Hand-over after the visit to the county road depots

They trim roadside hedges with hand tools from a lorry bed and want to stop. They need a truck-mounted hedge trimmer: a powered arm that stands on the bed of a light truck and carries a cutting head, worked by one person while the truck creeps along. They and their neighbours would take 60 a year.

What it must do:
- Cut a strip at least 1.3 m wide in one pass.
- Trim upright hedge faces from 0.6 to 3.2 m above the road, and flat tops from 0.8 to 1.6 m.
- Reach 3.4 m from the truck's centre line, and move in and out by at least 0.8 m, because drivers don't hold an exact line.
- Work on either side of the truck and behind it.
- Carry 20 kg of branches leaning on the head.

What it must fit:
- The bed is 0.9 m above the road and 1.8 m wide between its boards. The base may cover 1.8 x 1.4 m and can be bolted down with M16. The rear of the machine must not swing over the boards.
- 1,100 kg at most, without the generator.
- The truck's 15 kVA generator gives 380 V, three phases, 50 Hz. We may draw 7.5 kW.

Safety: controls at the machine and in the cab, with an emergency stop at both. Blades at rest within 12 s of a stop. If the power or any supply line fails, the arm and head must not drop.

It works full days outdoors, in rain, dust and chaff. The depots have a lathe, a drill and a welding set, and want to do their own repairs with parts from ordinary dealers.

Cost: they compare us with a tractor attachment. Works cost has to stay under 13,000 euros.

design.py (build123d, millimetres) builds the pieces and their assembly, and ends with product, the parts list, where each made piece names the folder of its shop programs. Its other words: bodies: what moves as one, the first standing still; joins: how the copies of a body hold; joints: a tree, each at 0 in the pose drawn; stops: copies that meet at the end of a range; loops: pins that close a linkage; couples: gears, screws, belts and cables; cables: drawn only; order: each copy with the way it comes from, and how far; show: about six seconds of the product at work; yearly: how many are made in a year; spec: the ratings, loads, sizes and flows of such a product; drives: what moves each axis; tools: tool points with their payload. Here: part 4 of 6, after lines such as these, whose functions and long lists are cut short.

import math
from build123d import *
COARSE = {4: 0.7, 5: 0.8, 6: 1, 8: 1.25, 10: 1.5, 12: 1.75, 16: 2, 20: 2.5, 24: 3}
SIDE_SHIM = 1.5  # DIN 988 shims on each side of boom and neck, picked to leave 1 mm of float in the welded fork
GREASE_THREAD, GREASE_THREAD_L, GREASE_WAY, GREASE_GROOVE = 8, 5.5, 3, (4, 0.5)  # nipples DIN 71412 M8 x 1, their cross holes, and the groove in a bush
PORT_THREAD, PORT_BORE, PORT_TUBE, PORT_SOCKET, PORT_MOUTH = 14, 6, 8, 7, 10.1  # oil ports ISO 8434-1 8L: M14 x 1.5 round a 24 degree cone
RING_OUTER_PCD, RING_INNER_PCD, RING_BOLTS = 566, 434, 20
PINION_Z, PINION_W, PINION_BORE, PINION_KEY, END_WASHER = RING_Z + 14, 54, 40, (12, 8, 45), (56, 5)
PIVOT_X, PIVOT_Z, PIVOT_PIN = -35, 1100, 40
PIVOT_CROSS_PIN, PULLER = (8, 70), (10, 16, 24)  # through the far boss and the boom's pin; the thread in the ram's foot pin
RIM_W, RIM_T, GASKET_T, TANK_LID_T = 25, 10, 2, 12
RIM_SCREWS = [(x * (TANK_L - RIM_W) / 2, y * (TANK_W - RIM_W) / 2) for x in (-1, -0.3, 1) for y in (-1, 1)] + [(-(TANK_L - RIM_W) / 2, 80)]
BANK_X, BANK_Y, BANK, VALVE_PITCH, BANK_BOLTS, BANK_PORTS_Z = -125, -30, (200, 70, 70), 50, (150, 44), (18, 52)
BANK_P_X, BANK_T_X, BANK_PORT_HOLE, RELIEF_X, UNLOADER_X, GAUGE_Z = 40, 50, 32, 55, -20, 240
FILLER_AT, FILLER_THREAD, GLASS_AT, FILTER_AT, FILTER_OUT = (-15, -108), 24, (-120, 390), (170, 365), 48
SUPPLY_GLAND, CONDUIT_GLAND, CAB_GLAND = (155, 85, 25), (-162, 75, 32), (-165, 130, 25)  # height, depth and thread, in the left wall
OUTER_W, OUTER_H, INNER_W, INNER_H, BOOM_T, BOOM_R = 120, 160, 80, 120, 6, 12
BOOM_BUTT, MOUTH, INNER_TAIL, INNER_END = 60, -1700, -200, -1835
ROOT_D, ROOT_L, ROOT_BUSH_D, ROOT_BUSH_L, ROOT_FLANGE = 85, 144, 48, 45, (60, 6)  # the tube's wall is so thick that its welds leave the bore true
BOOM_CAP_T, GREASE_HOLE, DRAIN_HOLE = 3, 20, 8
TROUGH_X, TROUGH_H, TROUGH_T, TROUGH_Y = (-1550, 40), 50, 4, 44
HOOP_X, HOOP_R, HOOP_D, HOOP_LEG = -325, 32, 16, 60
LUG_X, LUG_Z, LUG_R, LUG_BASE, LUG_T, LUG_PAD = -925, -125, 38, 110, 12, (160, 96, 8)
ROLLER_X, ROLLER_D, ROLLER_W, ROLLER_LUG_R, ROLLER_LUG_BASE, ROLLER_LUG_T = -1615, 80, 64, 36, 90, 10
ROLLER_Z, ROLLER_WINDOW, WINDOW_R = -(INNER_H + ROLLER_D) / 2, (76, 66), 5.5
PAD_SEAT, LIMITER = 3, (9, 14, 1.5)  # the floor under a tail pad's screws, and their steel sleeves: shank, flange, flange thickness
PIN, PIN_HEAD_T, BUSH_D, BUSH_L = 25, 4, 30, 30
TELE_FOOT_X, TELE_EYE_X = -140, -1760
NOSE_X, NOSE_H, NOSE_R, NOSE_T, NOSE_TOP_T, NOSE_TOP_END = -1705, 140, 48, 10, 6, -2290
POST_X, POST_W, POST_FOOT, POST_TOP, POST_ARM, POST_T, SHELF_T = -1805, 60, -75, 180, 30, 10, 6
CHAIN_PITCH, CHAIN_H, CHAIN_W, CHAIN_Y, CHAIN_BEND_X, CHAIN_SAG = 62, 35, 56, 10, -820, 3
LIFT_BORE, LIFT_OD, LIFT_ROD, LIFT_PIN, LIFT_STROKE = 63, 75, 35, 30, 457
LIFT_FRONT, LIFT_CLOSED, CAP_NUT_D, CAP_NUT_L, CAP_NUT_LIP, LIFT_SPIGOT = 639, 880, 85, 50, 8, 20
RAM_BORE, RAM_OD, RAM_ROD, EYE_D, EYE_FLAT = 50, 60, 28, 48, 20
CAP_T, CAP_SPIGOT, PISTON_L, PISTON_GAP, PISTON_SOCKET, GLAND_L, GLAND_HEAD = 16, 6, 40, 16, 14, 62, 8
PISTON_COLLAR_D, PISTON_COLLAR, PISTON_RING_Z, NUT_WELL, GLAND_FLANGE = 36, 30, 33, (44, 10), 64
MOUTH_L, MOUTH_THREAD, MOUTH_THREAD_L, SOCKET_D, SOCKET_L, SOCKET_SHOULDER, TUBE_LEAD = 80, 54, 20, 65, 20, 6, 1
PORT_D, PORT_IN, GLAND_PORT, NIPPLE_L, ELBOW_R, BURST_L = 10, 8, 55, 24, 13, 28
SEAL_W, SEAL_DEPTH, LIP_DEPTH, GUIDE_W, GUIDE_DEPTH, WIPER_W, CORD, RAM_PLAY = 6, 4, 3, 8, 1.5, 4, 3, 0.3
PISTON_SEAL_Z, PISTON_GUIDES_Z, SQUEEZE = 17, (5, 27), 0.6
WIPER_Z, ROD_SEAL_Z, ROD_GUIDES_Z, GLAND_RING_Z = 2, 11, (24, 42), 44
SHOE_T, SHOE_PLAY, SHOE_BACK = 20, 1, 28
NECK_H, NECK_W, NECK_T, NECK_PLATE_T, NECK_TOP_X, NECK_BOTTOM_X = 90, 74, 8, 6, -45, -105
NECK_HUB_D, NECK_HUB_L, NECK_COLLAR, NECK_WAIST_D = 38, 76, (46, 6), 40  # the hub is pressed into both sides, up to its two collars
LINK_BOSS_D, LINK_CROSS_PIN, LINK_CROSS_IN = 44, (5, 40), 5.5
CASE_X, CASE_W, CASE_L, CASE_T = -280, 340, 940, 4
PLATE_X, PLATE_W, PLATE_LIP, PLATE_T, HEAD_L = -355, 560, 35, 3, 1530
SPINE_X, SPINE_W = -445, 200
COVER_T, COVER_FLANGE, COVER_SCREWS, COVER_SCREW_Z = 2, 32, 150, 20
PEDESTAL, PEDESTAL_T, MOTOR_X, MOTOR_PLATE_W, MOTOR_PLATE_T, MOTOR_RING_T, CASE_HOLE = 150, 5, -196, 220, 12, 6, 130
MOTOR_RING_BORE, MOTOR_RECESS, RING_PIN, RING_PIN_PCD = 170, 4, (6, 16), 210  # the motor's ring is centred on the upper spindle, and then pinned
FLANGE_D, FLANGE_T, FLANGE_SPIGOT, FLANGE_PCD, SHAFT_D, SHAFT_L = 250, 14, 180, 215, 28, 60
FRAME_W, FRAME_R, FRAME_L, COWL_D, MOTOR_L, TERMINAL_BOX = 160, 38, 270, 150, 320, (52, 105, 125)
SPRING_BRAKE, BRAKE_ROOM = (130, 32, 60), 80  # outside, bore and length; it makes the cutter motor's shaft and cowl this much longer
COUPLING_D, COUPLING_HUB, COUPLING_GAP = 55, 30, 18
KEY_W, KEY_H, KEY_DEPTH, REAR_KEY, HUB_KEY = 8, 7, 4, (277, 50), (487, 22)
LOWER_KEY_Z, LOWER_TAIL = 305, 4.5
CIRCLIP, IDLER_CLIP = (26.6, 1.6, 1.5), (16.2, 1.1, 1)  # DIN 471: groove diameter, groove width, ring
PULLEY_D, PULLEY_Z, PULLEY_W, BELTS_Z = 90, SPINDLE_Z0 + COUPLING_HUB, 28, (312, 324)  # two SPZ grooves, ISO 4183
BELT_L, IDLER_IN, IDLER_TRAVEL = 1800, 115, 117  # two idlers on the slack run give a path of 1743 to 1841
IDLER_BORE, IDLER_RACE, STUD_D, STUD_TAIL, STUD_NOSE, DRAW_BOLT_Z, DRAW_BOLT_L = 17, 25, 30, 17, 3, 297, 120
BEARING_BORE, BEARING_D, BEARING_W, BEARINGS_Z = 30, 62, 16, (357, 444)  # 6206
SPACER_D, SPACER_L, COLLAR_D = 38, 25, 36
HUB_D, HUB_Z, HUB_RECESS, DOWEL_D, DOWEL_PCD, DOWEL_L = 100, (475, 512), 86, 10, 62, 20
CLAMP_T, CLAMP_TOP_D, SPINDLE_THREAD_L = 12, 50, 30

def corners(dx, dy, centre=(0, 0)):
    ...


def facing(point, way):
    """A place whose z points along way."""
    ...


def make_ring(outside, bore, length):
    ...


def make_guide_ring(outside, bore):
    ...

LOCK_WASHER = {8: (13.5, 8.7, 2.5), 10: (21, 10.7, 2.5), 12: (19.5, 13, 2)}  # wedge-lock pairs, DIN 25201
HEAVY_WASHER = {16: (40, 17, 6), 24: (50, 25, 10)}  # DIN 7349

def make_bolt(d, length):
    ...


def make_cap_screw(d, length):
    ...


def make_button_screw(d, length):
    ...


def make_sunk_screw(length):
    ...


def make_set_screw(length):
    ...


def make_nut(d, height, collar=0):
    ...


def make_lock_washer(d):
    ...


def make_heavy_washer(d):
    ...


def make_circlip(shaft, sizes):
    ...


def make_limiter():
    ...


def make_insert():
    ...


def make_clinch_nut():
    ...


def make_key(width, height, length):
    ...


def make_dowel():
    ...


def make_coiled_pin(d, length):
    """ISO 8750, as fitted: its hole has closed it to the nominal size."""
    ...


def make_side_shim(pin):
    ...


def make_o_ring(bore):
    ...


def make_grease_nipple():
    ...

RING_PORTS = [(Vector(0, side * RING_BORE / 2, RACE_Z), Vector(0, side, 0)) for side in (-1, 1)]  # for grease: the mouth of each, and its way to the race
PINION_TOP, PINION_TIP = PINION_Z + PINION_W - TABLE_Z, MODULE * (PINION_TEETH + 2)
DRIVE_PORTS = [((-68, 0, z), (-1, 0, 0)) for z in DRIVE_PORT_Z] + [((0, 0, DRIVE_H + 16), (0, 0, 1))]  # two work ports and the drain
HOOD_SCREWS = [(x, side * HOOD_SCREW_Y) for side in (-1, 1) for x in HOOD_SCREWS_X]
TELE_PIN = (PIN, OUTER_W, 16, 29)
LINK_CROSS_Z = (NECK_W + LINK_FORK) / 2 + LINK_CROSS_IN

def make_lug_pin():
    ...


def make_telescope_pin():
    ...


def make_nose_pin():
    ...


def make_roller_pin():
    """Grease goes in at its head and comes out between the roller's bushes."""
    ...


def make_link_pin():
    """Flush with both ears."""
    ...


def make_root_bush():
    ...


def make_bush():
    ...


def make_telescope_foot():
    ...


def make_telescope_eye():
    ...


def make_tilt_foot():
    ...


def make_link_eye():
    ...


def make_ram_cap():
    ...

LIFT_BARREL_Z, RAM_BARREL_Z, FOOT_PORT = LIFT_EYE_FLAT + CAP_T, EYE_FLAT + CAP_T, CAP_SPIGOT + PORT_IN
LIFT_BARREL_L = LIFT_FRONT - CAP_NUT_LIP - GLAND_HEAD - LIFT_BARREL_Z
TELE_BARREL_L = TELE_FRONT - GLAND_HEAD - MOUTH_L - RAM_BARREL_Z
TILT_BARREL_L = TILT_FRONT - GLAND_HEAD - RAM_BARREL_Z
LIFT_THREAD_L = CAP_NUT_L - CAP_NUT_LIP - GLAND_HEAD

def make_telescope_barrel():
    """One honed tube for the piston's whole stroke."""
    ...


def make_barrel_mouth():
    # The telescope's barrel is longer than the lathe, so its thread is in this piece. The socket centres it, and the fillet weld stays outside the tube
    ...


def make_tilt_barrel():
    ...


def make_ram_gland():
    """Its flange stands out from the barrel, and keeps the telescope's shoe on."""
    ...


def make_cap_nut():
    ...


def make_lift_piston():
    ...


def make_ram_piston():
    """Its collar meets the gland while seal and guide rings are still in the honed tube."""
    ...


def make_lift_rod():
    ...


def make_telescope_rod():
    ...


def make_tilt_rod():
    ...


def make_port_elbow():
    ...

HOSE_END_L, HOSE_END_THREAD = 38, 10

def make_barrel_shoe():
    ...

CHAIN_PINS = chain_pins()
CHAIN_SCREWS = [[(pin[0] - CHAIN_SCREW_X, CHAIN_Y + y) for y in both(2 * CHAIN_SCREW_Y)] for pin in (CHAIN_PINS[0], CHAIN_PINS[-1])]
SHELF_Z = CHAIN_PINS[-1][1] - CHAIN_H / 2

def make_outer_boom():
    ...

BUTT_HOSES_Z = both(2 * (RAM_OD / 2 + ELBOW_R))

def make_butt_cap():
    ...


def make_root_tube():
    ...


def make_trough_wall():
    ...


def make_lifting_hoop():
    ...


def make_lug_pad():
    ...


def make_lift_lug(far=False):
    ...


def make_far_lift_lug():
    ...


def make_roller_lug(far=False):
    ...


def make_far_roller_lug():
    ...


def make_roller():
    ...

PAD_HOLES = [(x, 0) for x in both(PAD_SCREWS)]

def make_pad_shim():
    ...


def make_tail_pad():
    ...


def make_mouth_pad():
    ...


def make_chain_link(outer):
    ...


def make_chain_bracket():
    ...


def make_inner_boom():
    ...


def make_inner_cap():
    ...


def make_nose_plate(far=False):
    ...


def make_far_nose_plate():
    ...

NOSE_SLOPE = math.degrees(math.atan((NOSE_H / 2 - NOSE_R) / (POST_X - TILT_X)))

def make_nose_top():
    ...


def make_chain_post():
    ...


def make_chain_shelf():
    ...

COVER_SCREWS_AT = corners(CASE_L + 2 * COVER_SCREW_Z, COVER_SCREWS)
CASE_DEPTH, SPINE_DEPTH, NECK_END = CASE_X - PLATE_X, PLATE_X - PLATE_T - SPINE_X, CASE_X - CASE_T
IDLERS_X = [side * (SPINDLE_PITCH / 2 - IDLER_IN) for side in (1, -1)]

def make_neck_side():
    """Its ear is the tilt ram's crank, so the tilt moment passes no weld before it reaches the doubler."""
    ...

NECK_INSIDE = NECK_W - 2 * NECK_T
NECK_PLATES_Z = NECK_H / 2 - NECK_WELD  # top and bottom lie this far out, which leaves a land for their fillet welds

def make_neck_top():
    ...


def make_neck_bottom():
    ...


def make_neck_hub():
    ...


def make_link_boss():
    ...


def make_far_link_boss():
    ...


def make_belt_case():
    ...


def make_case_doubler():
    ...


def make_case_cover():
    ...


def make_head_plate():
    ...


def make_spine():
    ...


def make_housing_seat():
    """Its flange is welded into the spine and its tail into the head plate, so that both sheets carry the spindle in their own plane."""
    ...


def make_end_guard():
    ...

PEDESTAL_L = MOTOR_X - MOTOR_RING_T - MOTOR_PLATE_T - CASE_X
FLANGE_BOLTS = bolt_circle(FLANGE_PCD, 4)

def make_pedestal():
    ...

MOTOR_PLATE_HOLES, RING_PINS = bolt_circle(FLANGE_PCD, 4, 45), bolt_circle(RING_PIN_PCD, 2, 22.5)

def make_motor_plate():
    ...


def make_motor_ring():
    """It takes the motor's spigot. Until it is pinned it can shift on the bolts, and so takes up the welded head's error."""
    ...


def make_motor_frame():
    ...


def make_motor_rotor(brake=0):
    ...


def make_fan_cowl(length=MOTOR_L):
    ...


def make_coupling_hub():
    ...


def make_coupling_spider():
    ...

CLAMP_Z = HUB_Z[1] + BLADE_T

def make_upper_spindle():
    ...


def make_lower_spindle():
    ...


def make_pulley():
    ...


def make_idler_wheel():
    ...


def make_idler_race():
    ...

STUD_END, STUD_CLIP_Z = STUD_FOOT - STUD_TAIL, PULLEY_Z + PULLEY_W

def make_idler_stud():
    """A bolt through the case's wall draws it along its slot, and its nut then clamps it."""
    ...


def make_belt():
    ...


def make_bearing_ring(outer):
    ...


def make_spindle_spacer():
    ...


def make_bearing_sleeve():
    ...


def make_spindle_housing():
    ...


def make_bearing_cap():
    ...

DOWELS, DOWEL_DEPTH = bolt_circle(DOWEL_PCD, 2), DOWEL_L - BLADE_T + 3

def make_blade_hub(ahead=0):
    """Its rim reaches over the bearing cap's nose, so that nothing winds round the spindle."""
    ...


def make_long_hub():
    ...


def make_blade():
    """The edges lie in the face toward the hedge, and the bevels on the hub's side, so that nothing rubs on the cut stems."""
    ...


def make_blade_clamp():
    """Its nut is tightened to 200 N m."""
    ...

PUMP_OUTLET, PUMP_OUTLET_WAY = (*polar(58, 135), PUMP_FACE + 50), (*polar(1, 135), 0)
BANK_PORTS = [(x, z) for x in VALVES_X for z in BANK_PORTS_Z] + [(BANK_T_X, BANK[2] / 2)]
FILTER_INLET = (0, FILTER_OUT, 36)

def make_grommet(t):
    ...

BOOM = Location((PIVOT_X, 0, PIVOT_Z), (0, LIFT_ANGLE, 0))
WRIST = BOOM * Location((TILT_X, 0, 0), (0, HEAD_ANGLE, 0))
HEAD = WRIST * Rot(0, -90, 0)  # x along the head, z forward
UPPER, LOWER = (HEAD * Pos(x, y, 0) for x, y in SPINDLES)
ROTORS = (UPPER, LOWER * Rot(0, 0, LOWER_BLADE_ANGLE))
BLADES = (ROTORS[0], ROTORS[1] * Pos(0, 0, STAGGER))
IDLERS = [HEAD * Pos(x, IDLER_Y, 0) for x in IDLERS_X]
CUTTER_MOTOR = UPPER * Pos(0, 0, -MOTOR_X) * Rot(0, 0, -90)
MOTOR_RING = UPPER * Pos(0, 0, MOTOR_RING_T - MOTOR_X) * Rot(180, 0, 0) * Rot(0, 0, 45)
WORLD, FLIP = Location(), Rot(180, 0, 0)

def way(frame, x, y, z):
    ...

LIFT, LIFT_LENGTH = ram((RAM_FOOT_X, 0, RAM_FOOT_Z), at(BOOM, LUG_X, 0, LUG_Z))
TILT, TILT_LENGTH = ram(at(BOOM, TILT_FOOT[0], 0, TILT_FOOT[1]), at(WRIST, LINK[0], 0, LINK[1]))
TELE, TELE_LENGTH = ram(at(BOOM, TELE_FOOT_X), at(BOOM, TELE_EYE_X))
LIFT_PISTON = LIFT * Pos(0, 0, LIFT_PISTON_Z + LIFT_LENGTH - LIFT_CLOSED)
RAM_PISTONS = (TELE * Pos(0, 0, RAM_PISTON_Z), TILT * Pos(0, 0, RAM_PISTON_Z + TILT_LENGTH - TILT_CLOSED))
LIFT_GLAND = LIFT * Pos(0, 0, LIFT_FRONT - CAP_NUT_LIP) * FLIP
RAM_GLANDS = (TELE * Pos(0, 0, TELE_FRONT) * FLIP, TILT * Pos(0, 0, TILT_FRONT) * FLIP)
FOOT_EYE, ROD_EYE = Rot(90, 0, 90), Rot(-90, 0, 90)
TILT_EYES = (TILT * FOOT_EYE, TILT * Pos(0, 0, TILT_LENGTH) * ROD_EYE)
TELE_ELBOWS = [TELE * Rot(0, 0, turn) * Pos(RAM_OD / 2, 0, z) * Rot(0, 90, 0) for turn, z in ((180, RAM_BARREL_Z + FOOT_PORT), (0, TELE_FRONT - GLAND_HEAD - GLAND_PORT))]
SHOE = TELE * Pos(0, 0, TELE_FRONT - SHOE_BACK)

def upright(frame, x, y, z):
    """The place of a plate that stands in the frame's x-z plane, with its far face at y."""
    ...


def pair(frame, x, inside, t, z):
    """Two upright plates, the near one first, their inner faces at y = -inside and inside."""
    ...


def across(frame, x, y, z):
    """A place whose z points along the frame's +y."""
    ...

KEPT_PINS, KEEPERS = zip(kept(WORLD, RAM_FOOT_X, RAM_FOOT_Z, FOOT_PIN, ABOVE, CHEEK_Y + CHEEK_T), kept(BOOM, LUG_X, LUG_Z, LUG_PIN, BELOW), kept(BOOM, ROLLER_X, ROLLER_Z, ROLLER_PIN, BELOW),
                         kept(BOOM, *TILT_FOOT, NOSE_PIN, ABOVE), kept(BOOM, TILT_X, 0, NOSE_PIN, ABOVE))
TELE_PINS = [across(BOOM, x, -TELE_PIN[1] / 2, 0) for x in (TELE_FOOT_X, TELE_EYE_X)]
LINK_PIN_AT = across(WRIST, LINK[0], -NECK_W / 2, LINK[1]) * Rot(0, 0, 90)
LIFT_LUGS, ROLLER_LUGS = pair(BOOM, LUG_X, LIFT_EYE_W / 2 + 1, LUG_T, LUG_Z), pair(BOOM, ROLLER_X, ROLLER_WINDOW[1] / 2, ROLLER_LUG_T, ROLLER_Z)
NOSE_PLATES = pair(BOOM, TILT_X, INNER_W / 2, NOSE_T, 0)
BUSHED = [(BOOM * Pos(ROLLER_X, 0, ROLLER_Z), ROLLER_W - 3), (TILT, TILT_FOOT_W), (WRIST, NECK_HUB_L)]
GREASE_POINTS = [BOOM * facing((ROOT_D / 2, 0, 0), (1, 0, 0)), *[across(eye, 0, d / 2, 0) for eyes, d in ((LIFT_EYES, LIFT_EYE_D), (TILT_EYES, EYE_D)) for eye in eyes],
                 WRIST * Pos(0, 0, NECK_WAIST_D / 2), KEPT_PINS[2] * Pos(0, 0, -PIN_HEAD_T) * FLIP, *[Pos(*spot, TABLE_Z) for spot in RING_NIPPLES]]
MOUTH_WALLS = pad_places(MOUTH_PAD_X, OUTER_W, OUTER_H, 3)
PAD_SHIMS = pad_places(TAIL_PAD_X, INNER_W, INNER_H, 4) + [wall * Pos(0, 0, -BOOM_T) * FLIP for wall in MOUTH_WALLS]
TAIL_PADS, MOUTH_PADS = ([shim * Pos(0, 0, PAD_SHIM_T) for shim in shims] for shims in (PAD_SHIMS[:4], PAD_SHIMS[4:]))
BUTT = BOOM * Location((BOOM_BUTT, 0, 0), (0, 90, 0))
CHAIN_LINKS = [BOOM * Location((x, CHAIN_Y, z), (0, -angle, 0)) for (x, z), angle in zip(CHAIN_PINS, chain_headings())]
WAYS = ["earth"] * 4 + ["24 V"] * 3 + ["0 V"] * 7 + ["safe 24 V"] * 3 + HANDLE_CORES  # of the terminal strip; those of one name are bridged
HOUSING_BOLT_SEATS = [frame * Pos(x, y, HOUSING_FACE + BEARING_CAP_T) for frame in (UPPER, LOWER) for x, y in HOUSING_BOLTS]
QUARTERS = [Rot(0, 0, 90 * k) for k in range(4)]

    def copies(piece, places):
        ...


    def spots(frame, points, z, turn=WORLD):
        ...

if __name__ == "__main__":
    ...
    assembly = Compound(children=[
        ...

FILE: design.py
        LIFT_GLAND * Pos(0, 0, WIPER_Z) * make_ring(LIFT_ROD + 2 * LIP_DEPTH, LIFT_ROD - SQUEEZE, WIPER_W),  # Lift wiper-1
        LIFT_GLAND * Pos(0, 0, ROD_SEAL_Z) * make_ring(LIFT_ROD + 2 * LIP_DEPTH, LIFT_ROD - 2 * SQUEEZE, SEAL_W),  # Lift rod seal-1
        *copies(make_guide_ring(LIFT_ROD + 2 * GUIDE_DEPTH, LIFT_ROD + 0.06), [LIFT_GLAND * Pos(0, 0, z) for z in ROD_GUIDES_Z]),  # Lift rod guide
        LIFT_GLAND * Pos(0, 0, GLAND_RING_Z) * make_o_ring(59),  # Lift O-ring-1
        LIFT * Pos(0, 0, LIFT_FRONT - CAP_NUT_L) * make_cap_nut(),  # Cap nut-1
        LIFT_PISTON * make_lift_rod(),  # Lift rod-1
        LIFT_PISTON * make_lift_piston(),  # Lift piston-1
        LIFT_PISTON * Pos(0, 0, PISTON_SEAL_Z) * make_ring(LIFT_BORE + 2 * SQUEEZE, LIFT_BORE - 2 * SEAL_DEPTH, SEAL_W),  # Lift piston seal-1
        *copies(make_guide_ring(LIFT_BORE - 0.06, LIFT_BORE - 2 * GUIDE_DEPTH), [LIFT_PISTON * Pos(0, 0, z) for z in PISTON_GUIDES_Z]),  # Lift piston guide
        LIFT_PISTON * Pos(0, 0, PISTON_RING_Z) * make_o_ring(21),  # Lift piston O-ring-1
        LIFT_PISTON * Pos(0, 0, NUT_WELL[1]) * FLIP * make_nut(20, 18, 6),  # Piston nut-1

        TELE * FOOT_EYE * make_telescope_foot(),  # Telescope foot-1
        TILT_EYES[0] * make_tilt_foot(),  # Tilt foot-1
        *copies(make_ram_cap(), [frame * Pos(0, 0, RAM_BARREL_Z) for frame in (TELE, TILT)]),  # Ram cap
        TELE * Pos(0, 0, RAM_BARREL_Z) * make_telescope_barrel(),  # Telescope barrel-1
        TELE * Pos(0, 0, RAM_BARREL_Z + TELE_BARREL_L) * make_barrel_mouth(),  # Barrel mouth-1
        TILT * Pos(0, 0, RAM_BARREL_Z) * make_tilt_barrel(),  # Tilt barrel-1
        *copies(make_port_elbow(), TELE_ELBOWS),  # Port elbow
        SHOE * make_barrel_shoe(),  # Barrel shoe-1
        SHOE * facing((RAM_OD / 2 + 16, 0, SHOE_T / 2), (1, 0, 0)) * make_set_screw(16),  # Shoe screw-1
        *copies(make_ram_gland(), RAM_GLANDS),  # Ram gland
        *copies(make_ring(RAM_ROD + 2 * LIP_DEPTH, RAM_ROD - SQUEEZE, WIPER_W), [gland * Pos(0, 0, WIPER_Z) for gland in RAM_GLANDS]),  # Ram wiper
        *copies(make_ring(RAM_ROD + 2 * LIP_DEPTH, RAM_ROD - 2 * SQUEEZE, SEAL_W), [gland * Pos(0, 0, ROD_SEAL_Z) for gland in RAM_GLANDS]),  # Ram rod seal
        *copies(make_guide_ring(RAM_ROD + 2 * GUIDE_DEPTH, RAM_ROD + 0.06), [gland * Pos(0, 0, z) for gland in RAM_GLANDS for z in ROD_GUIDES_Z]),  # Ram rod guide
        *copies(make_o_ring(46), [gland * Pos(0, 0, GLAND_RING_Z) for gland in RAM_GLANDS]),  # Ram O-ring
        RAM_PISTONS[0] * make_telescope_rod(),  # Telescope rod-1
        RAM_PISTONS[1] * make_tilt_rod(),  # Tilt rod-1
        *copies(make_ram_piston(), RAM_PISTONS),  # Ram piston
        *copies(make_ring(RAM_BORE + 2 * SQUEEZE, RAM_BORE - 2 * SEAL_DEPTH, SEAL_W), [piston * Pos(0, 0, PISTON_SEAL_Z) for piston in RAM_PISTONS]),  # Ram piston seal
        *copies(make_guide_ring(RAM_BORE - 0.06, RAM_BORE - 2 * GUIDE_DEPTH), [piston * Pos(0, 0, z) for piston in RAM_PISTONS for z in PISTON_GUIDES_Z]),  # Ram piston guide
        *copies(make_cap_screw(16, 50), [piston * FLIP for piston in RAM_PISTONS]),  # Piston screw
        *copies(make_o_ring(27), [piston * Pos(0, 0, PISTON_RING_Z) for piston in RAM_PISTONS]),  # Ram piston O-ring
        TELE * Pos(0, 0, TELE_LENGTH) * ROD_EYE * make_telescope_eye(),  # Telescope eye-1
        TILT_EYES[1] * make_link_eye(),  # Link eye-1

        BOOM * make_outer_boom(),  # Outer boom-1
        BUTT * make_butt_cap(),  # Butt cap-1
        *copies(make_grommet(BOOM_CAP_T), [BUTT * Pos(z, 0, 0) for z in BUTT_HOSES_Z]),  # Hose grommet
        across(BOOM, 0, -ROOT_L / 2, 0) * make_root_tube(),  # Root tube-1
        *copies(make_grease_nipple(), GREASE_POINTS),  # Grease nipple
        *copies(make_root_bush(), [across(BOOM, 0, -ROOT_L / 2, 0), upright(BOOM, 0, ROOT_L / 2, 0)]),  # Root bush
        *copies(make_side_shim(PIVOT_PIN), pair(BOOM, 0, ROOT_L / 2 + ROOT_FLANGE[1], SIDE_SHIM, 0)),  # Root shim
        *copies(make_trough_wall(), pair(BOOM, sum(TROUGH_X) / 2, TROUGH_Y, TROUGH_T, (OUTER_H + TROUGH_H) / 2)),  # Trough wall
        BOOM * Pos(HOOP_X, 0, OUTER_H / 2) * make_lifting_hoop(),  # Lifting hoop-1
        BOOM * Pos(LUG_X, 0, -OUTER_H / 2 - LUG_PAD[2]) * make_lug_pad(),  # Lug pad-1
        LIFT_LUGS[0] * make_lift_lug(),  # Lift lug-1
        LIFT_LUGS[1] * make_far_lift_lug(),  # Far lift lug-1
        ROLLER_LUGS[0] * make_roller_lug(),  # Roller lug-1
        ROLLER_LUGS[1] * make_far_roller_lug(),  # Far roller lug-1
        across(BOOM, ROLLER_X, -ROLLER_W / 2, ROLLER_Z) * make_roller(),  # Roller-1
        *copies(make_mouth_pad(), MOUTH_PADS),  # Mouth pad
        *copies(make_insert(), [place for pad in MOUTH_PADS for place in spots(pad, PAD_HOLES, 0, FLIP)]),  # Pad insert
        *copies(make_pad_shim(), PAD_SHIMS),  # Pad shim
        *copies(make_sunk_screw(16), [place for wall in MOUTH_WALLS for place in spots(wall, PAD_HOLES, -0.03)]),  # Mouth pad screw
        *copies(make_chain_bracket(), [BOOM * Pos(x, CHAIN_Y, z) for x, z in (CHAIN_PINS[0], CHAIN_PINS[-1])]),  # Chain bracket
        *copies(make_chain_link(True), CHAIN_LINKS[::2]),  # Outer link
        *copies(make_chain_link(False), CHAIN_LINKS[1::2]),  # Inner link
        *copies(make_button_screw(6, 10), spots(BOOM, CHAIN_SCREWS[0], OUTER_H / 2 + 3) + spots(BOOM, CHAIN_SCREWS[1], SHELF_Z + 3)),  # Chain screw
        KEPT_PINS[1] * make_lug_pin(),  # Lug pin-1
        KEPT_PINS[2] * make_roller_pin(),  # Roller pin-1
        *copies(make_nose_pin(), KEPT_PINS[3:]),  # Nose pin
        *copies(make_telescope_pin(), TELE_PINS),  # Telescope pin
        *copies(make_heavy_washer(16), [place * Pos(0, 0, TELE_PIN[1]) for place in TELE_PINS]),  # Pin washer
        *copies(make_nut(16, 14.8, 4.8), [place * Pos(0, 0, TELE_PIN[1] + HEAVY_WASHER[16][2]) for place in TELE_PINS]),  # Pin nut
        LINK_PIN_AT * make_link_pin(),  # Link pin-1
        LINK_PIN_AT * facing((0, 0, LINK_CROSS_Z), (1, 0, 0)) * make_coiled_pin(*LINK_CROSS_PIN),  # Link cross pin-1
        *copies(make_bush(), [across(frame, 0, y, 0) for frame, width in BUSHED for y in (-width / 2, width / 2 - BUSH_L)] + [TILT_EYES[1] * Pos(0, 0, -BUSH_L / 2)]),  # Bush

        BOOM * make_inner_boom(),  # Inner boom-1
        BOOM * Location((INNER_END, 0, 0), (0, -90, 0)) * make_inner_cap(),  # Inner cap-1
        *copies(make_tail_pad(), TAIL_PADS),  # Tail pad
        *copies(make_limiter(), [place for pad in TAIL_PADS for place in spots(pad, PAD_HOLES, 0)]),  # Limiter
        *copies(make_button_screw(6, 12), [place for pad in TAIL_PADS for place in spots(pad, PAD_HOLES, PAD_SEAT + LIMITER[2])]),  # Tail pad screw
        NOSE_PLATES[0] * make_nose_plate(),  # Nose plate-1
        NOSE_PLATES[1] * make_far_nose_plate(),  # Far nose plate-1
        BOOM * Location((INNER_END, 0, INNER_H / 2 + 1), (0, -NOSE_SLOPE, 0)) * make_nose_top(),  # Nose top-1
        *copies(make_chain_post(), pair(BOOM, TELE_EYE_X, INNER_W / 2 + NOSE_T, POST_T, 0)),  # Chain post
        BOOM * Pos(POST_X, 0, SHELF_Z - SHELF_T) * make_chain_shelf(),  # Chain shelf-1

        across(WRIST, 0, 0, 0) * make_neck_hub(),  # Neck hub-1
        *copies(make_side_shim(PIN), pair(WRIST, 0, NECK_HUB_L / 2, SIDE_SHIM, 0)),  # Neck shim
        *copies(make_neck_side(), pair(WRIST, 0, NECK_INSIDE / 2, NECK_T, 0)),  # Neck side
        LINK_PIN_AT * Pos(0, 0, NECK_T) * make_link_boss(),  # Link boss-1
        LINK_PIN_AT * Pos(0, 0, LINK_CROSS_Z - LINK_CROSS_IN) * make_far_link_boss(),  # Far link boss-1
        WRIST * Pos((NECK_END + NECK_TOP_X) / 2, 0, NECK_PLATES_Z - NECK_PLATE_T) * make_neck_top(),  # Neck top-1
        WRIST * Pos((NECK_END + NECK_BOTTOM_X) / 2, 0, -NECK_PLATES_Z) * make_neck_bottom(),  # Neck bottom-1
        HEAD * Pos(0, 0, -CASE_X) * make_belt_case(),  # Belt case-1
        HEAD * Pos(0, 0, CASE_T - CASE_X) * make_case_doubler(),  # Case doubler-1
        HEAD * Pos(0, 0, -PLATE_X) * make_head_plate(),  # Head plate-1
        HEAD * Pos(0, 0, -SPINE_X) * FLIP * make_spine(),  # Spine-1
        *copies(make_housing_seat(), (UPPER, LOWER)),  # Housing seat
        *copies(make_end_guard(), [WRIST * turn * Pos(0, 0, HEAD_L / 2) for turn in (WORLD, FLIP)]),  # End guard
        UPPER * Pos(0, 0, -CASE_X - PEDESTAL_L) * make_pedestal(),  # Pedestal-1
        MOTOR_RING * Pos(0, 0, -MOTOR_PLATE_T) * make_motor_plate(),  # Motor plate-1
        MOTOR_RING * make_motor_ring(),  # Motor ring-1
        *copies(make_coiled_pin(*RING_PIN), spots(MOTOR_RING, RING_PINS, (MOTOR_RING_T - MOTOR_PLATE_T) / 2)),  # Ring pin
        *copies(make_case_cover(), [HEAD * turn * Pos(CASE_L / 2, 0, -CASE_X) for turn in QUARTERS[::2]]),  # Case cover
        *copies(make_clinch_nut(), spots(HEAD, COVER_SCREWS_AT, PLATE_T - PLATE_X)),  # Cover nut
        *copies(make_button_screw(6, 10), spots(HEAD, COVER_SCREWS_AT, -PLATE_X - COVER_T, FLIP)),  # Cover screw
        CUTTER_MOTOR * make_motor_frame(),  # Cutter motor-1
        CUTTER_MOTOR * make_fan_cowl(MOTOR_L + BRAKE_ROOM),  # Cutter cowl-1
        CUTTER_MOTOR * Pos(0, 0, -FRAME_L - SPRING_BRAKE[2]) * make_ring(*SPRING_BRAKE),  # Cutter brake-1
        UPPER * Pos(0, 0, -MOTOR_X) * make_motor_rotor(BRAKE_ROOM),  # Cutter rotor-1
        *copies(make_lock_washer(12), spots(CUTTER_MOTOR, FLANGE_BOLTS, -FLANGE_T, FLIP)),  # Motor washer
        *copies(make_cap_screw(12, 35), spots(CUTTER_MOTOR, FLANGE_BOLTS, -FLANGE_T - LOCK_WASHER[12][2], FLIP)),  # Motor bolt
        *copies(make_coupling_hub(), [UPPER * Pos(0, 0, SHAFT_L - COUPLING_HUB - MOTOR_X), UPPER * Pos(0, 0, PULLEY_Z) * FLIP]),  # Coupling hub
        UPPER * Pos(0, 0, SHAFT_L - MOTOR_X) * make_coupling_spider(),  # Coupling spider-1
        *copies(make_set_screw(10), [UPPER * facing((SHAFT_D / 2 - KEY_DEPTH + KEY_H + 10, 0, z - COUPLING_HUB / 2), (1, 0, 0)) for z in (SHAFT_L - MOTOR_X, PULLEY_Z)]),  # Hub screw
        ROTORS[1] * Pos(0, 0, PULLEY_Z - CIRCLIP[2]) * make_circlip(SHAFT_D, CIRCLIP),  # Circlip-1
        *copies(make_spindle_housing(), (UPPER, LOWER)),  # Spindle housing
        *copies(make_bearing_cap(), (UPPER, LOWER)),  # Bearing cap
        *copies(make_lock_washer(8), HOUSING_BOLT_SEATS),  # Housing washer
        *copies(make_bolt(8, 35), [seat * Pos(0, 0, LOCK_WASHER[8][2]) for seat in HOUSING_BOLT_SEATS]),  # Housing bolt
        *copies(make_bearing_ring(True), [frame * Pos(0, 0, z) for frame in (UPPER, LOWER) for z in BEARINGS_Z]),  # Bearing outer
        *copies(make_bearing_ring(False), [frame * Pos(0, 0, z) for frame in ROTORS for z in BEARINGS_Z]),  # Bearing inner
        *copies(make_bearing_sleeve(), [frame * Pos(0, 0, BEARINGS_Z[0] + BEARING_W) for frame in (UPPER, LOWER)]),  # Bearing sleeve
        ROTORS[0] * make_upper_spindle(),  # Upper spindle-1
        ROTORS[1] * make_lower_spindle(),  # Lower spindle-1
        *copies(make_spindle_spacer(), [rotor * Pos(0, 0, z) for rotor in ROTORS for z in (BEARINGS_Z[0] - SPACER_L, BEARINGS_Z[1] + BEARING_W)]),  # Spindle spacer
        UPPER * Pos(SHAFT_D / 2 - KEY_DEPTH, 0, REAR_KEY[0]) * make_key(KEY_W, KEY_H, REAR_KEY[1]),  # Long key-1
        *copies(make_key(KEY_W, KEY_H, HUB_KEY[1]), [ROTORS[k] * Pos(SHAFT_D / 2 - KEY_DEPTH, 0, z) for k, z in ((0, HUB_KEY[0]), (1, HUB_KEY[0]), (1, LOWER_KEY_Z))]),  # Hub key
        *copies(make_pulley(), ROTORS),  # Pulley
        *copies(make_belt(), [HEAD * Pos(0, 0, z) for z in BELTS_Z]),  # Belt
        *copies(make_idler_stud(), IDLERS),  # Idler stud
        *copies(make_idler_race(), [idler * Pos(0, 0, PULLEY_Z) for idler in IDLERS]),  # Idler race
        *copies(make_idler_wheel(), IDLERS),  # Idler wheel
        *copies(make_circlip(IDLER_BORE, IDLER_CLIP), [idler * Pos(0, 0, STUD_CLIP_Z) for idler in IDLERS]),  # Idler clip
        *copies(make_lock_washer(10), [idler * Pos(0, 0, -CASE_X) * FLIP for idler in IDLERS]),  # Idler washer
        *copies(make_nut(10, 8.4), [idler * Pos(0, 0, -CASE_X - LOCK_WASHER[10][2]) * FLIP for idler in IDLERS]),  # Idler nut
        *copies(make_bolt(8, DRAW_BOLT_L), [across(HEAD, x, CASE_W / 2, DRAW_BOLT_Z) for x in IDLERS_X]),  # Draw bolt
        ROTORS[0] * make_blade_hub(),  # Blade hub-1
        ROTORS[1] * make_long_hub(),  # Long hub-1
        *copies(make_dowel(), [place for blade in BLADES for place in spots(blade, DOWELS, CLAMP_Z - 1 - DOWEL_L)]),  # Dowel
        *copies(make_blade(), [blade * Pos(0, 0, HUB_Z[1]) for blade in BLADES]),  # Blade
        *copies(make_blade_clamp(), [blade * Pos(0, 0, CLAMP_Z) for blade in BLADES]),  # Blade clamp
        *copies(make_nut(20, 18, 6), [blade * Pos(0, 0, CLAMP_Z + CLAMP_T) for blade in BLADES]),  # Blade nut
    ])


def each(name, first, last=None):
    """Copies 1 to first, or first to last."""
    return [f"{name}-{k}" for k in (range(first, last + 1) if last else range(1, first + 1))]


def one(*names):
    return [f"{name}-1" for name in names]


def made(material, finish, *names, **more):
    return {name: {"folder": name.lower().replace(" ", "_"), "material": material, "finish": finish, **more} for name in names}


def bought(what, finish, material, grams, **more):
    return {"bought": what, "finish": finish, "material": material, "grams": grams, **more}


def thread(male, d, start, end, pitch=None):
    return {"male": male, "d": d, "pitch": pitch or COARSE[d], "from": list(start), "to": list(end)}


def axial(male, d, z0, z1, pitch=None, points=((0, 0),)):
    return [thread(male, d, (x, y, z0), (x, y, z1), pitch) for x, y in points]


def weld(first, *others):
    return [[first, other, "weld"] for other in others]


def put(names, frame, direction, travel):
    return {"put": [names] if isinstance(names, str) else names, "from": way(frame, *direction), "travel": travel}


def moved(names, frame, *moves):
    return {"put": [names] if isinstance(names, str) else names, "path": [way(frame, *move) for move in moves]}


def first(*names):
    return {"put": list(names)}


def group(name, *steps):
    return {"group": name, "steps": list(steps)}


ORANGE, PALE, BLACK, STEEL, ZINC, ALLOY = "#ee6f0a paint", "#dcdccb paint", "black plastic", "steel", "zinc steel", "aluminium"
S235, S355, C45, DC01, IRON = "mild steel S235", "structural steel S355", "steel C45", "steel DC01", "ductile iron"
X, Y, Z, NX, NY, NZ = (1, 0, 0), (0, 1, 0), (0, 0, 1), (-1, 0, 0), (0, -1, 0), (0, 0, -1)
SLEW_RING = "four-point ball slewing ring bearing 012.30.500, 102 outer teeth of module 6, shifted 0.5, with lip seals and two grease ports in its bore"
SLEW_MOTOR = "orbital hydraulic motor 400 cm3 with spring-applied brake, shuttle valve, drain port and cross-port relief at 8 MPa"
LIMIT_SWITCH = "geared cam limit switch for one turn, two positive-break contacts 24 V 3 A, IP65, with bellows coupling and square socket"
CUTTER = "three-phase motor 380 V 3 kW 2860 rpm, IEC 100 B5, with 20 N m spring-applied brake and its rectifier in the terminal box"
PUMP_SET = "motor and gear pump set 380 V 3 kW 1430 rpm, 8 cm3, with bell housing, coupling and strainer"
VALVE_BANK = ("valve bank ISO 4401-03: four 4/3 solenoid valves 24 V 30 W whose spools vent A and B to tank at rest, load-holding throttle modules for the three rams, "
              "with reliefs of 3 MPa for lowering, 4 MPa for running the telescope out and 15 MPa for both ways of tilt, "
              "a throttle module for the slew, normally open unloading valve 24 V 20 W, relief valve 12 MPa, gauge")
HINGE, LOCK, IDLER_UNIT = "weld-on lift-off hinge 8 x 40 with stop", "quarter-turn cam lock 22 with key", "V-belt idler 2 SPZ 90 with sealed ball bearing, bore 17"
DRAG_CHAIN = "steel drag chain 35 x 56, 29 links of pitch 62 with bend stops, and end brackets"
HOSE_THREAD = axial(False, PORT_THREAD, -HOSE_END_THREAD, 0, 1.5)
BUTTON_THREAD, NIPPLE_THREAD = axial(True, 22, 0, -12, 1.5), axial(True, GREASE_THREAD, 0, -GREASE_THREAD_L, 1)

PIECES = {
    **made(S235, ORANGE, "Skid rail", "Skid end", "Cross member", "Bearer", "Bearer tie", "Skid stub", "Deck", "Switch post", "Skirt", "Tail rail", "Tail end", "Pack floor", "Keeper",
           "Tank shell", "Tank end", "Tank rim", "Tank lid", "Trough wall", "Butt cap", "Inner cap", "Chain shelf", "Head plate", "Spine", "Housing seat",
           "Case cover", "Belt case", "Pedestal", "Motor plate", "Bearing cap"),
    **made(S355, ORANGE, "Near cheek", "Far cheek", "Column web", "Pivot boss", "Ram boss", "Outer boom", "Root tube", "Lug pad", "Lift lug", "Roller lug", "Inner boom", "Nose plate",
           "Nose top", "Chain post", "Neck hub", "Link boss", "Neck side", "Neck top", "Neck bottom", "Lift eye", "Lift cap", "Telescope foot", "Telescope eye", "Tilt foot", "Ram cap",
           "Telescope barrel", "Base seat", "Ring seat", "Spindle housing", "Turntable", "Lifting hoop", "End guard", "Case doubler",
           "Far pivot boss", "Far lift lug", "Far roller lug", "Far nose plate", "Far link boss"),
    **made(S355, "#b4b8bc paint", "Link eye"),
    **made(S355, ORANGE, "Lift barrel", threads=axial(True, LIFT_OD, LIFT_BARREL_L, LIFT_BARREL_L - LIFT_THREAD_L - 2, 2)),
    **made(S355, ORANGE, "Cap nut", threads=axial(False, LIFT_OD, 0, LIFT_THREAD_L, 2)),
    **made(S355, ORANGE, "Barrel mouth", threads=axial(False, MOUTH_THREAD, MOUTH_L, MOUTH_L - MOUTH_THREAD_L, 1.5)),
    **made(S355, ORANGE, "Tilt barrel", threads=axial(False, MOUTH_THREAD, TILT_BARREL_L, TILT_BARREL_L - MOUTH_THREAD_L, 1.5)),
    **made(S355, ORANGE, "Port nipple"),
    **made(IRON, STEEL, "Lift gland", "Lift piston", "Ram piston"),
    **made(IRON, STEEL, "Ram gland", threads=axial(True, MOUTH_THREAD, GLAND_HEAD + 3, GLAND_HEAD + MOUTH_THREAD_L, 1.5)),
    **made(C45, "chrome", "Lift rod", "Telescope rod", "Tilt rod"),
    **made(C45, ORANGE, "Boom pin", "Lug pin", "Telescope pin", "Nose pin", "Roller pin", "Blade hub", "Long hub"),
    **made(C45, ZINC, "Link pin", "Foot pin", "Roller", "Blade clamp", "Idler stud", "Bolt sleeve"),
    **made(C45, "blackened steel", "Pulley", "Spindle spacer", "Bearing sleeve"),
    **made(S235, ZINC, "End washer", "Motor ring"),
    **made("alloy steel 42CrMo4", STEEL, "Pinion", "Upper spindle", "Lower spindle"),
    **made("wear steel 450 HB", "#4a120c paint", "Blade"),
    **made("phosphor bronze", "bronze", "Root bush", "Lift bush", "Bush"),
    **made("PA6", "white plastic", "Tail pad", "Mouth pad"),
    **made("acetal (POM)", "white plastic", "Barrel shoe"),
    **made("rubber NBR", "black rubber", "Tank gasket"),
    **made(DC01, ORANGE, "Hood near side", "Hood far side", "Hood front", "Hood back", "Hood lid", "Hatch"),
    **made(DC01, PALE, "Box tray", "Box gland side", "Box lock side", "Box rim", "Door stop", "Door"),
    **made("galvanised steel DX51D", ZINC, "Gear panel", "Pad shim"),

    **{name: {"bought": size} for name, size in {
        "Deck bolt": "ISO4017 M16x100", "Ring bolt": "ISO4017 M16x100", "Deck washer": "ISO7089 M16", "Keeper bolt": "ISO4017 M8x16",
        "Slew motor screw": "ISO4762 M12x30", "End bolt": "ISO4017 M10x25", "Tank screw": "ISO4762 M8x12", "Tank lid screw": "ISO4762 M8x25", "Pump bolt": "ISO4762 M12x40",
        "Manifold screw": "ISO4762 M8x25", "Clinch nut": "CLINCH M6", "Hood lid screw": "ISO7380 M6x10", "Hood screw": "ISO7380 M8x10", "Box screw": "ISO7380 M6x10",
        "Cam screw": "ISO7380 M5x8", "Standoff": "STANDOFF M6x10", "Panel screw": "ISO7380 M6x10", "Rail screw": "ISO7380 M4x6", "Lift O-ring": "ORING 59x3", "Ram O-ring": "ORING 46x3",
        "Lift piston O-ring": "ORING 21x3", "Ram piston O-ring": "ORING 27x3", "Pad insert": "INSERT M6x8", "Cover nut": "CLINCH M6",
        "Piston nut": "ISO7040 M20", "Piston screw": "ISO4762 M16x50", "Shoe screw": "ISO4026 M6x16", "Mouth pad screw": "ISO10642 M6x16", "Chain screw": "ISO7380 M6x10",
        "Pin nut": "ISO7040 M16", "Tail pad screw": "ISO7380 M6x12",
        "Cover screw": "ISO7380 M6x10", "Motor bolt": "ISO4762 M12x35", "Hub screw": "ISO4026 M6x10", "Housing bolt": "ISO4017 M8x35",
        "Idler nut": "ISO4032 M10", "Draw bolt": "ISO4017 M8x120", "Switch screw": "ISO4762 M6x16", "Dowel": "ISO2338 10x20", "Blade nut": "ISO7040 M20"}.items()},
    "Boom nut": {"bought": "ISO7040 M24", "finish": ORANGE},
    **{name: bought(f"coiled spring pin ISO 8750 {d} x {length}", "blackened steel", "spring steel", grams)
       for name, (d, length), grams in (("Boom cross pin", PIVOT_CROSS_PIN, 18), ("Link cross pin", LINK_CROSS_PIN, 4), ("Ring pin", RING_PIN, 2))},
    "Root shim": bought("shim ring DIN 988 40 x 50 x 1.5", STEEL, STEEL, 8),
    "Neck shim": bought("shim ring DIN 988 25 x 35 x 1.5", STEEL, STEEL, 6),
    **{name: bought(f"wedge-lock washer pair DIN 25201 M{d}", ZINC, STEEL, grams)
       for name, d, grams in (("Housing washer", 8, 2), ("Idler washer", 10, 5), ("Keeper washer", 8, 2), ("End lock washer", 10, 5), ("Motor washer", 12, 3))},
    "Boom washer": bought("heavy washer DIN 7349 for M24", ORANGE, STEEL, 115),
    "Pin washer": bought("heavy washer DIN 7349 for M16", ZINC, STEEL, 48),
    "Circlip": bought("circlip DIN 471 28 x 1.5", "blackened steel", "spring steel", 3, flexible=True),
    "Idler clip": bought("circlip DIN 471 17 x 1", "blackened steel", "spring steel", 1, flexible=True),
    "Limiter": bought("flanged compression limiter for M6, 9 x 3", ZINC, STEEL, 3),
    "Grease nipple": bought("grease nipple DIN 71412 M8 x 1", ZINC, STEEL, 4, threads=NIPPLE_THREAD),
    "Grease union": bought("straight compression fitting M8 x 1 for a grease line of 6", ZINC, STEEL, 20, threads=NIPPLE_THREAD),
    "Grease elbow": bought("elbow compression fitting M8 x 1 for a grease line of 6", ZINC, STEEL, 28, threads=NIPPLE_THREAD),
    "Slew ring outer": bought(SLEW_RING, "blackened steel", STEEL, 46000),
    "Slew ring inner": bought(SLEW_RING, "blackened steel", STEEL, 39000,
                              threads=[thread(False, GREASE_THREAD, mouth, mouth + inward * (GREASE_THREAD_L + 3), 1) for mouth, inward in RING_PORTS]),
    "Slew motor": bought(SLEW_MOTOR, "black paint", "cast iron", 24000, threads=[thread(True, PORT_THREAD, Vector(end) - Vector(out) * 16, end, 1.5) for end, out in DRIVE_PORTS]),
    "Slew shaft": bought(SLEW_MOTOR, STEEL, STEEL, 2700, threads=axial(False, 10, PINION_TOP - PINION_W + 1, PINION_TOP - 25)),
    "Limit switch": bought(LIMIT_SWITCH, "#e8c020 plastic", "PA6-GF30", 350),
    "Switch shaft": bought(LIMIT_SWITCH, "stainless steel", "stainless steel 304", 190),
    "Pinion key": bought("parallel key DIN 6885 A 12 x 8 x 45", STEEL, STEEL, 32),
    "Long key": bought("parallel key DIN 6885 A 8 x 7 x 50", STEEL, STEEL, 21),
    "Hub key": bought("parallel key DIN 6885 A 8 x 7 x 22", STEEL, STEEL, 9),
    "Oil glass": bought("oil sight glass M22 x 1.5 with sealing ring", ALLOY, ALLOY, 25, threads=axial(True, 22, 0, -10, 1.5)),
    "Filler cap": bought("filler breather M24 x 2", BLACK, "PA6", 40, threads=axial(True, FILLER_THREAD, 0, -TANK_LID_T, 2)),
    "Pump motor": bought(PUMP_SET, ALLOY, ALLOY, 19000),
    "Pump rotor": bought(PUMP_SET, STEEL, STEEL, 7500),
    "Pump cowl": bought(PUMP_SET, BLACK, "PP", 250),
    "Bell housing": bought(PUMP_SET, ALLOY, ALLOY, 1900),
    "Pump coupling": bought(PUMP_SET, STEEL, STEEL, 800),
    "Gear pump": bought(PUMP_SET, ALLOY, ALLOY, 3400, threads=[thread(True, PORT_THREAD, PUMP_OUTLET, Vector(PUMP_OUTLET) - Vector(PUMP_OUTLET_WAY) * 14, 1.5)]),
    "Manifold": bought(VALVE_BANK, "blackened steel", STEEL, 7200,
                       threads=[thread(True, PORT_THREAD, (x, BANK[1] / 2, z), (x, BANK[1] / 2 + 16, z), 1.5) for x, z in BANK_PORTS]
                       + axial(True, PORT_THREAD, 0, -TANK_LID_T - 16, 1.5, [(BANK_P_X, 0)]) + axial(False, 8, 0, 18, points=corners(*BANK_BOLTS))),
    "Holding valve": bought(VALVE_BANK, ZINC, STEEL, 1200),
    "Throttle valve": bought(VALVE_BANK, ZINC, STEEL, 1100),
    "Solenoid valve": bought(VALVE_BANK, "#27446e paint", "cast iron", 2000),
    "Unloading valve": bought(VALVE_BANK, "black paint", STEEL, 380),
    "Pressure gauge": bought(VALVE_BANK, "stainless steel", "stainless steel 304", 200),
    "Return filter": bought("spin-on return filter 25 um, 25 l/min, with bypass, anti-drain valve and sealing ring", "white paint", STEEL, 800,
                            threads=[thread(True, 22, (0, 0, 0), (0, -10, 0), 1.5), thread(True, PORT_THREAD, FILTER_INLET, Vector(FILTER_INLET) - Vector(0, 0, 16), 1.5)]),
    "Hose end": bought("swaged hose end 8L, M14 x 1.5", ZINC, STEEL, 45, threads=HOSE_THREAD),
    "Burst valve": bought("hose burst valve 8L, swivel nut to male M14 x 1.5, set between 4 and 25 l/min", ZINC, STEEL, 45,
                          threads=HOSE_THREAD + axial(True, PORT_THREAD, BURST_L - 12, BURST_L, 1.5)),
    "Hose elbow": bought("swaged 90 degree hose end 8L, M14 x 1.5", "chrome", STEEL, 90, threads=HOSE_THREAD),
    "Port elbow": bought("weld-on elbow 8L, M14 x 1.5", STEEL, STEEL, 55, threads=[thread(True, PORT_THREAD, (10, 0, ELBOW_R), (NIPPLE_L, 0, ELBOW_R), 1.5)]),
    "Window grommet": bought("oblong grommet 150 x 100", "black rubber", "rubber NBR", 20),
    "Grommet": bought("grommet 40", "black rubber", "rubber NBR", 6),
    "Hose grommet": bought("grommet 40 for a wall of 3", "black rubber", "rubber NBR", 6),
    "Door seal": bought("self-adhesive EPDM foam tape 6 x 5", "black foam", "foam", 7),
    "Cable gland": bought("cable gland M25 x 1.5", "white plastic", "PA6", 18, threads=axial(True, SUPPLY_GLAND[2], 0, -9, 1.5)),
    "Gland nut": bought("gland lock nut M25 x 1.5", "white plastic", "PA6", 3, threads=axial(False, SUPPLY_GLAND[2], 0, -5, 1.5)),
    "Conduit gland": bought("conduit gland M32 x 1.5", "grey plastic", "PA6", 25, threads=axial(True, CONDUIT_GLAND[2], 0, -9, 1.5)),
    "Conduit gland nut": bought("gland lock nut M32 x 1.5", "grey plastic", "PA6", 4, threads=axial(False, CONDUIT_GLAND[2], 0, -5, 1.5)),
    "Earth stud": bought("weld-on earth stud with nut and lug", "copper", STEEL, 8),
    "Supply plug": bought("plug IEC 60309, 5 poles, 380 V 32 A", "#c0281e plastic", "PA6", 300),
    "Cab handle": bought("pendant control handle 24 V: eight hold-to-run buttons, guarded start, stop, reset and a two-channel emergency stop", "#e8c020 plastic", "ABS", 900),
    "Din rail": bought("top-hat rail EN 60715 35 x 7.5 x 360", ZINC, STEEL, 120),
    "Main breaker": bought("four-pole breaker 400 V 20 A with 30 mA earth leakage trip, rail clip", "white plastic", "PA6 V0", 450),
    "Phase monitor": bought("phase monitor relay 400 V, rail clip", "grey plastic", "PA6 V0", 100),
    "Contactor": bought("contactor 400 V 12 A, 24 V coil, one holding and one mirror contact, with overload relay 5.5 to 8 A, rail clip", "dark grey plastic", "PA6 V0", 520),
    "Motor brake": bought("DC-injection motor brake 400 V 20 A with standstill detection and contactor interlock, rail clip", "grey plastic", "PA6 V0", 450),
    "Safety relay": bought("two-channel emergency stop relay 24 V with monitored manual reset, safety contacts 6 A and a signal contact, rail clip", "#e8c020 plastic", "PA6 V0", 190),
    "Power supply": bought("power supply 400 V to 24 V 10 A 240 W, rail clip", ALLOY, ALLOY, 1000),
    "Terminal strip": bought(f"terminal blocks 4 mm2, {len(WAYS)} ways with earth and plug-in bridges, rail clip", "grey plastic", "PA6 V0", 300),
    "Control fuse": bought("fuse holder with 6 A fuse, 24 V, rail clip", "white plastic", "PA6 V0", 60),
    "Relay": bought("interlock relay 24 V 8 A, two changeover contacts, with diode and socket, rail clip", "#2a5db0 plastic", "PC V0", 60),
    "Door dog": bought("weld pin ISO 13918 UT 8 x 16", PALE, STEEL, 6),
    "Hinge pin": bought(HINGE, PALE, STEEL, 15),
    "Hinge leaf": bought(HINGE, PALE, STEEL, 10),
    "Lock body": bought(LOCK, "chrome", "zinc", 45, threads=axial(True, 22, 0, -16, 1.5)),
    "Lock barrel": bought(LOCK, "nickel", "brass C360", 35, threads=axial(False, 5, -19.5, -9)),
    "Lock cam": bought("cranked lock cam 33", ZINC, STEEL, 20),
    "Ring nut": bought("ring nut M22 x 1.5", ZINC, "zinc", 8, threads=axial(False, 22, 0, -5, 1.5)),
    "Green button": bought("push button 22 mm, 24 V 5 A, green", "#0c7a48 plastic", "PC", 20, threads=BUTTON_THREAD),
    "Yellow button": bought("push button 22 mm, 24 V 5 A, yellow", "#d8c02a plastic", "PC", 20, threads=BUTTON_THREAD),
    "Red button": bought("illuminated push button 22 mm, 24 V 5 A, break contact, red", "#b8141e plastic", "PC", 20, threads=BUTTON_THREAD),
    "Emergency stop": bought("latching emergency stop button 22 mm, 24 V 10 A, two positive-break contacts, 40 mushroom", "#e0301e plastic", "PC", 40, threads=BUTTON_THREAD),
    "Lift wiper": bought("wiper seal 35 x 41 x 4", "black rubber", "rubber NBR", 2),
    "Lift rod seal": bought("U-cup rod seal 35 x 41 x 6", "#1f4fa0 rubber", "TPU", 4),
    "Lift rod guide": bought("split guide ring 35 x 38 x 8", "#d8442a plastic", "acetal (POM)", 2, flexible=True),
    "Lift piston seal": bought("double-acting piston seal 63 x 55 x 6", "black rubber", "rubber NBR", 5),
    "Lift piston guide": bought("split guide ring 63 x 60 x 8", "#d8442a plastic", "acetal (POM)", 3, flexible=True),
    "Ram wiper": bought("wiper seal 28 x 34 x 4", "black rubber", "rubber NBR", 2),
    "Ram rod seal": bought("U-cup rod seal 28 x 34 x 6", "#1f4fa0 rubber", "TPU", 3),
    "Ram rod guide": bought("split guide ring 28 x 31 x 8", "#d8442a plastic", "acetal (POM)", 2, flexible=True),
    "Ram piston seal": bought("double-acting piston seal 50 x 42 x 6", "black rubber", "rubber NBR", 4),
    "Ram piston guide": bought("split guide ring 50 x 47 x 8", "#d8442a plastic", "acetal (POM)", 3, flexible=True),
    "Outer link": bought(DRAG_CHAIN, ZINC, STEEL, 190),
    "Inner link": bought(DRAG_CHAIN, ZINC, STEEL, 170),
    "Chain bracket": bought(DRAG_CHAIN, ZINC, STEEL, 95),
    "Cutter motor": bought(CUTTER, ALLOY, ALLOY, 17000),
    "Cutter rotor": bought(CUTTER, STEEL, STEEL, 6500),
    "Cutter cowl": bought(CUTTER, BLACK, "PP", 250),
    "Cutter brake": bought(CUTTER, STEEL, STEEL, 4500),
    "Coupling hub": bought("jaw coupling hub size 24, bore 28 with keyway", "blackened steel", STEEL, 450, threads=[thread(False, 6, (COUPLING_D / 2, 0, COUPLING_HUB / 2), (17.3, 0, COUPLING_HUB / 2))]),
    "Coupling spider": bought("jaw coupling spider size 24", "#c0281e rubber", "TPU", 20),
    "Bearing outer": bought("ball bearing 6206-2RS, 30 x 62 x 16", STEEL, STEEL, 140),
    "Bearing inner": bought("ball bearing 6206-2RS, 30 x 62 x 16", STEEL, STEEL, 60),
    "Belt": bought(f"V-belt SPZ {BELT_L}", "black rubber", "rubber CR", 130),
    "Idler race": bought(IDLER_UNIT, STEEL, STEEL, 60),
    "Idler wheel": bought(IDLER_UNIT, "blackened steel", STEEL, 900),
}

LIFT_SEALS = one("Lift wiper", "Lift rod seal", "Lift O-ring") + each("Lift rod guide", 2)
BUTTON_HEADS = each("Green button", 5) + each("Yellow button", 4) + each("Red button", 2) + one("Emergency stop")
DEVICES = [one("Main breaker", "Phase monitor", "Motor brake", "Power supply", "Control fuse") + each("Contactor", 2), one("Terminal strip", "Safety relay") + each("Relay", 8)]
PUMP_PARTS = one("Pump motor", "Pump rotor", "Pump cowl", "Bell housing", "Pump coupling", "Gear pump")
BANK_PARTS = one("Manifold", "Unloading valve", "Pressure gauge", "Throttle valve") + each("Holding valve", 3) + each("Solenoid valve", 4)


def nth(k, *names):
    return [f"{name}-{k}" for name in names]


def twins(k, *names):
    """The k-th pair of each of these pieces."""
    return [copy for name in names for copy in each(name, 2 * k - 1, 2 * k)]


def barrel_parts(k):
    return nth(k, "Ram cap", "Ram gland", "Ram wiper", "Ram rod seal", "Ram O-ring") + twins(k, "Ram rod guide")


def piston_parts(k):
    return nth(k, "Ram piston", "Ram piston seal", "Ram piston O-ring", "Piston screw") + twins(k, "Ram piston guide")


def keeper_parts(k):
    return [f"Keeper-{k}"] + twins(k, "Keeper washer", "Keeper bolt")


SPINDLE_NAMES, HUB_NAMES = one("Upper spindle", "Lower spindle"), one("Blade hub", "Long hub")
LINK_NAMES = [f"{('Outer', 'Inner')[k % 2]} link-{k // 2 + 1}" for k in range(len(CHAIN_LINKS))]
LINK_BODIES = [f"chain {k + 1}" for k in range(len(CHAIN_LINKS))]


def spindle_parts(k):
    return [SPINDLE_NAMES[k - 1], HUB_NAMES[k - 1]] + nth(k, "Hub key", "Pulley", "Blade", "Blade clamp", "Blade nut") + twins(k, "Bearing inner", "Spindle spacer", "Dowel")


BODIES = {
    "skid": one("Deck", "Base seat", "Slew ring outer", "Switch shaft"),
    "turntable": one("Slew ring inner", "Ring seat", "Turntable", "Tail end", "Pack floor", "Near cheek", "Far cheek", "Column web", "Boom pin", "Boom washer", "Boom nut",
                     "Foot pin", "Boom cross pin", "Slew motor", "Tank shell", "Tank rim", "Oil glass", "Tank gasket", "Tank lid", "Filler cap", "Return filter", "Hood near side", "Hood far side",
                     "Hood front", "Hood back", "Hood lid", "Hatch", "Box tray", "Box rim", "Door stop", "Door seal", "Grommet", "Window grommet", "Earth stud", "Conduit gland", "Conduit gland nut", "Gear panel",
                     "Box gland side", "Box lock side", "Limit switch", "Pivot boss", "Far pivot boss") + keeper_parts(1) + each("Grease nipple", 8, 9)
    + twins(1, "Skirt", "Tail rail", "Ram boss", "Tank end", "Din rail", "Hinge pin", "Cable gland", "Gland nut", "Grease union", "Grease elbow")
    + each("Ring bolt", RING_BOLTS) + each("Bolt sleeve", RING_BOLTS)
    + [copy for name in ("Slew motor screw", "Tank screw", "Pump bolt", "Manifold screw", "Box screw", "Standoff", "Panel screw", "Rail screw", "Switch screw")
       for copy in each(name, 4)] + each("Clinch nut", 12) + each("Hood lid screw", 8) + each("Ring nut", 14, 15) + ["Earth stud-3", "Port nipple-5"]
    + each("Tank lid screw", len(RIM_SCREWS)) + each("Hood screw", len(HOOD_SCREWS)) + each("Hose end", 5, 20) + PUMP_PARTS + BANK_PARTS + DEVICES[0] + DEVICES[1],
    "pinion": one("Slew shaft", "Pinion key", "Pinion", "End washer", "End lock washer", "End bolt"),
    "door": one("Door", "Lock body") + twins(1, "Hinge leaf", "Door dog") + BUTTON_HEADS + each("Ring nut", 13) + ["Earth stud-2"],
    "lock": one("Lock barrel", "Lock cam", "Cam screw"),
    "lift barrel": one("Lift eye", "Lift bush", "Lift cap", "Lift barrel", "Lift gland", "Cap nut", "Burst valve") + LIFT_SEALS + twins(1, "Port nipple", "Hose elbow") + ["Grease nipple-2"],
    "lift rod": one("Lift rod", "Lift piston", "Lift piston seal", "Lift piston O-ring", "Piston nut") + each("Lift piston guide", 2) + nth(2, "Lift eye", "Lift bush") + ["Grease nipple-3"],
    "outer boom": one("Outer boom", "Butt cap", "Root tube", "Grease nipple", "Lifting hoop", "Lug pad", "Lug pin", "Telescope pin", "Pin washer", "Pin nut", "Roller pin", "Telescope foot",
                      "Telescope barrel", "Barrel mouth", "Barrel shoe", "Shoe screw", "Chain bracket", "Lift lug", "Far lift lug", "Roller lug", "Far roller lug")
    + twins(1, "Root bush", "Root shim", "Trough wall", "Port elbow", "Chain screw", "Hose grommet") + keeper_parts(2) + keeper_parts(3)
    + each("Mouth pad", 3) + each("Pad shim", 5, 7) + each("Pad insert", 6) + each("Mouth pad screw", 6) + barrel_parts(1) + twins(2, "Hose end") + ["Grease nipple-7"],
    "roller": one("Roller") + twins(1, "Bush"),
    "inner boom": one("Inner boom", "Inner cap", "Nose top", "Chain shelf", "Telescope rod", "Telescope eye", "Nose plate", "Far nose plate") + twins(1, "Chain post", "Nose pin")
    + nth(2, "Telescope pin", "Pin washer", "Pin nut", "Chain bracket") + keeper_parts(4) + keeper_parts(5)
    + each("Tail pad", 4) + each("Pad shim", 4) + each("Tail pad screw", 8) + each("Limiter", 8) + twins(2, "Chain screw") + piston_parts(1),
    "tilt barrel": one("Tilt foot", "Tilt barrel") + barrel_parts(2) + twins(2, "Port nipple", "Bush") + twins(1, "Hose end") + each("Burst valve", 2, 3) + ["Grease nipple-4"],
    "tilt rod": one("Tilt rod", "Link eye") + piston_parts(2) + ["Bush-7", "Grease nipple-5"],
    "head": one("Neck hub", "Neck top", "Neck bottom", "Belt case", "Case doubler", "Head plate", "Spine", "Pedestal", "Motor plate", "Motor ring", "Cutter motor", "Cutter cowl", "Cutter brake",
                "Link pin", "Link cross pin", "Link boss", "Far link boss")
    + twins(1, "Neck shim", "Ring pin", "Neck side", "Housing seat", "End guard", "Case cover", "Spindle housing", "Bearing cap", "Bearing sleeve", "Belt")
    + twins(1, "Idler stud", "Idler race", "Idler clip", "Idler washer", "Idler nut", "Draw bolt")
    + twins(3, "Bush") + ["Grease nipple-6"] + each("Cover screw", 4) + each("Cover nut", 4) + each("Motor bolt", 4) + each("Motor washer", 4) + each("Housing bolt", 8)
    + each("Housing washer", 8) + each("Bearing outer", 4),
    "upper blade": spindle_parts(1) + one("Cutter rotor", "Coupling spider", "Long key") + twins(1, "Coupling hub", "Hub screw"),
    "lower blade": spindle_parts(2) + ["Hub key-3", "Circlip-1"],
    "upper idler": ["Idler wheel-1"],
    "lower idler": ["Idler wheel-2"],
    **{body: [link] for body, link in zip(LINK_BODIES, LINK_NAMES)},
}

# All welds are MAG fillets and butts, made before painting; earth studs and door dogs are stud-welded.
# Glands, the cap nut and every screw that has neither lock nut nor lock washer go in with medium threadlocker; bell housing and manifold sit on flange sealant
JOINS = [
    *weld("Deck-1", "Base seat-1", "Switch post-1", *twins(1, "Skid rail", "Cross member", "Bearer", "Bearer tie")),
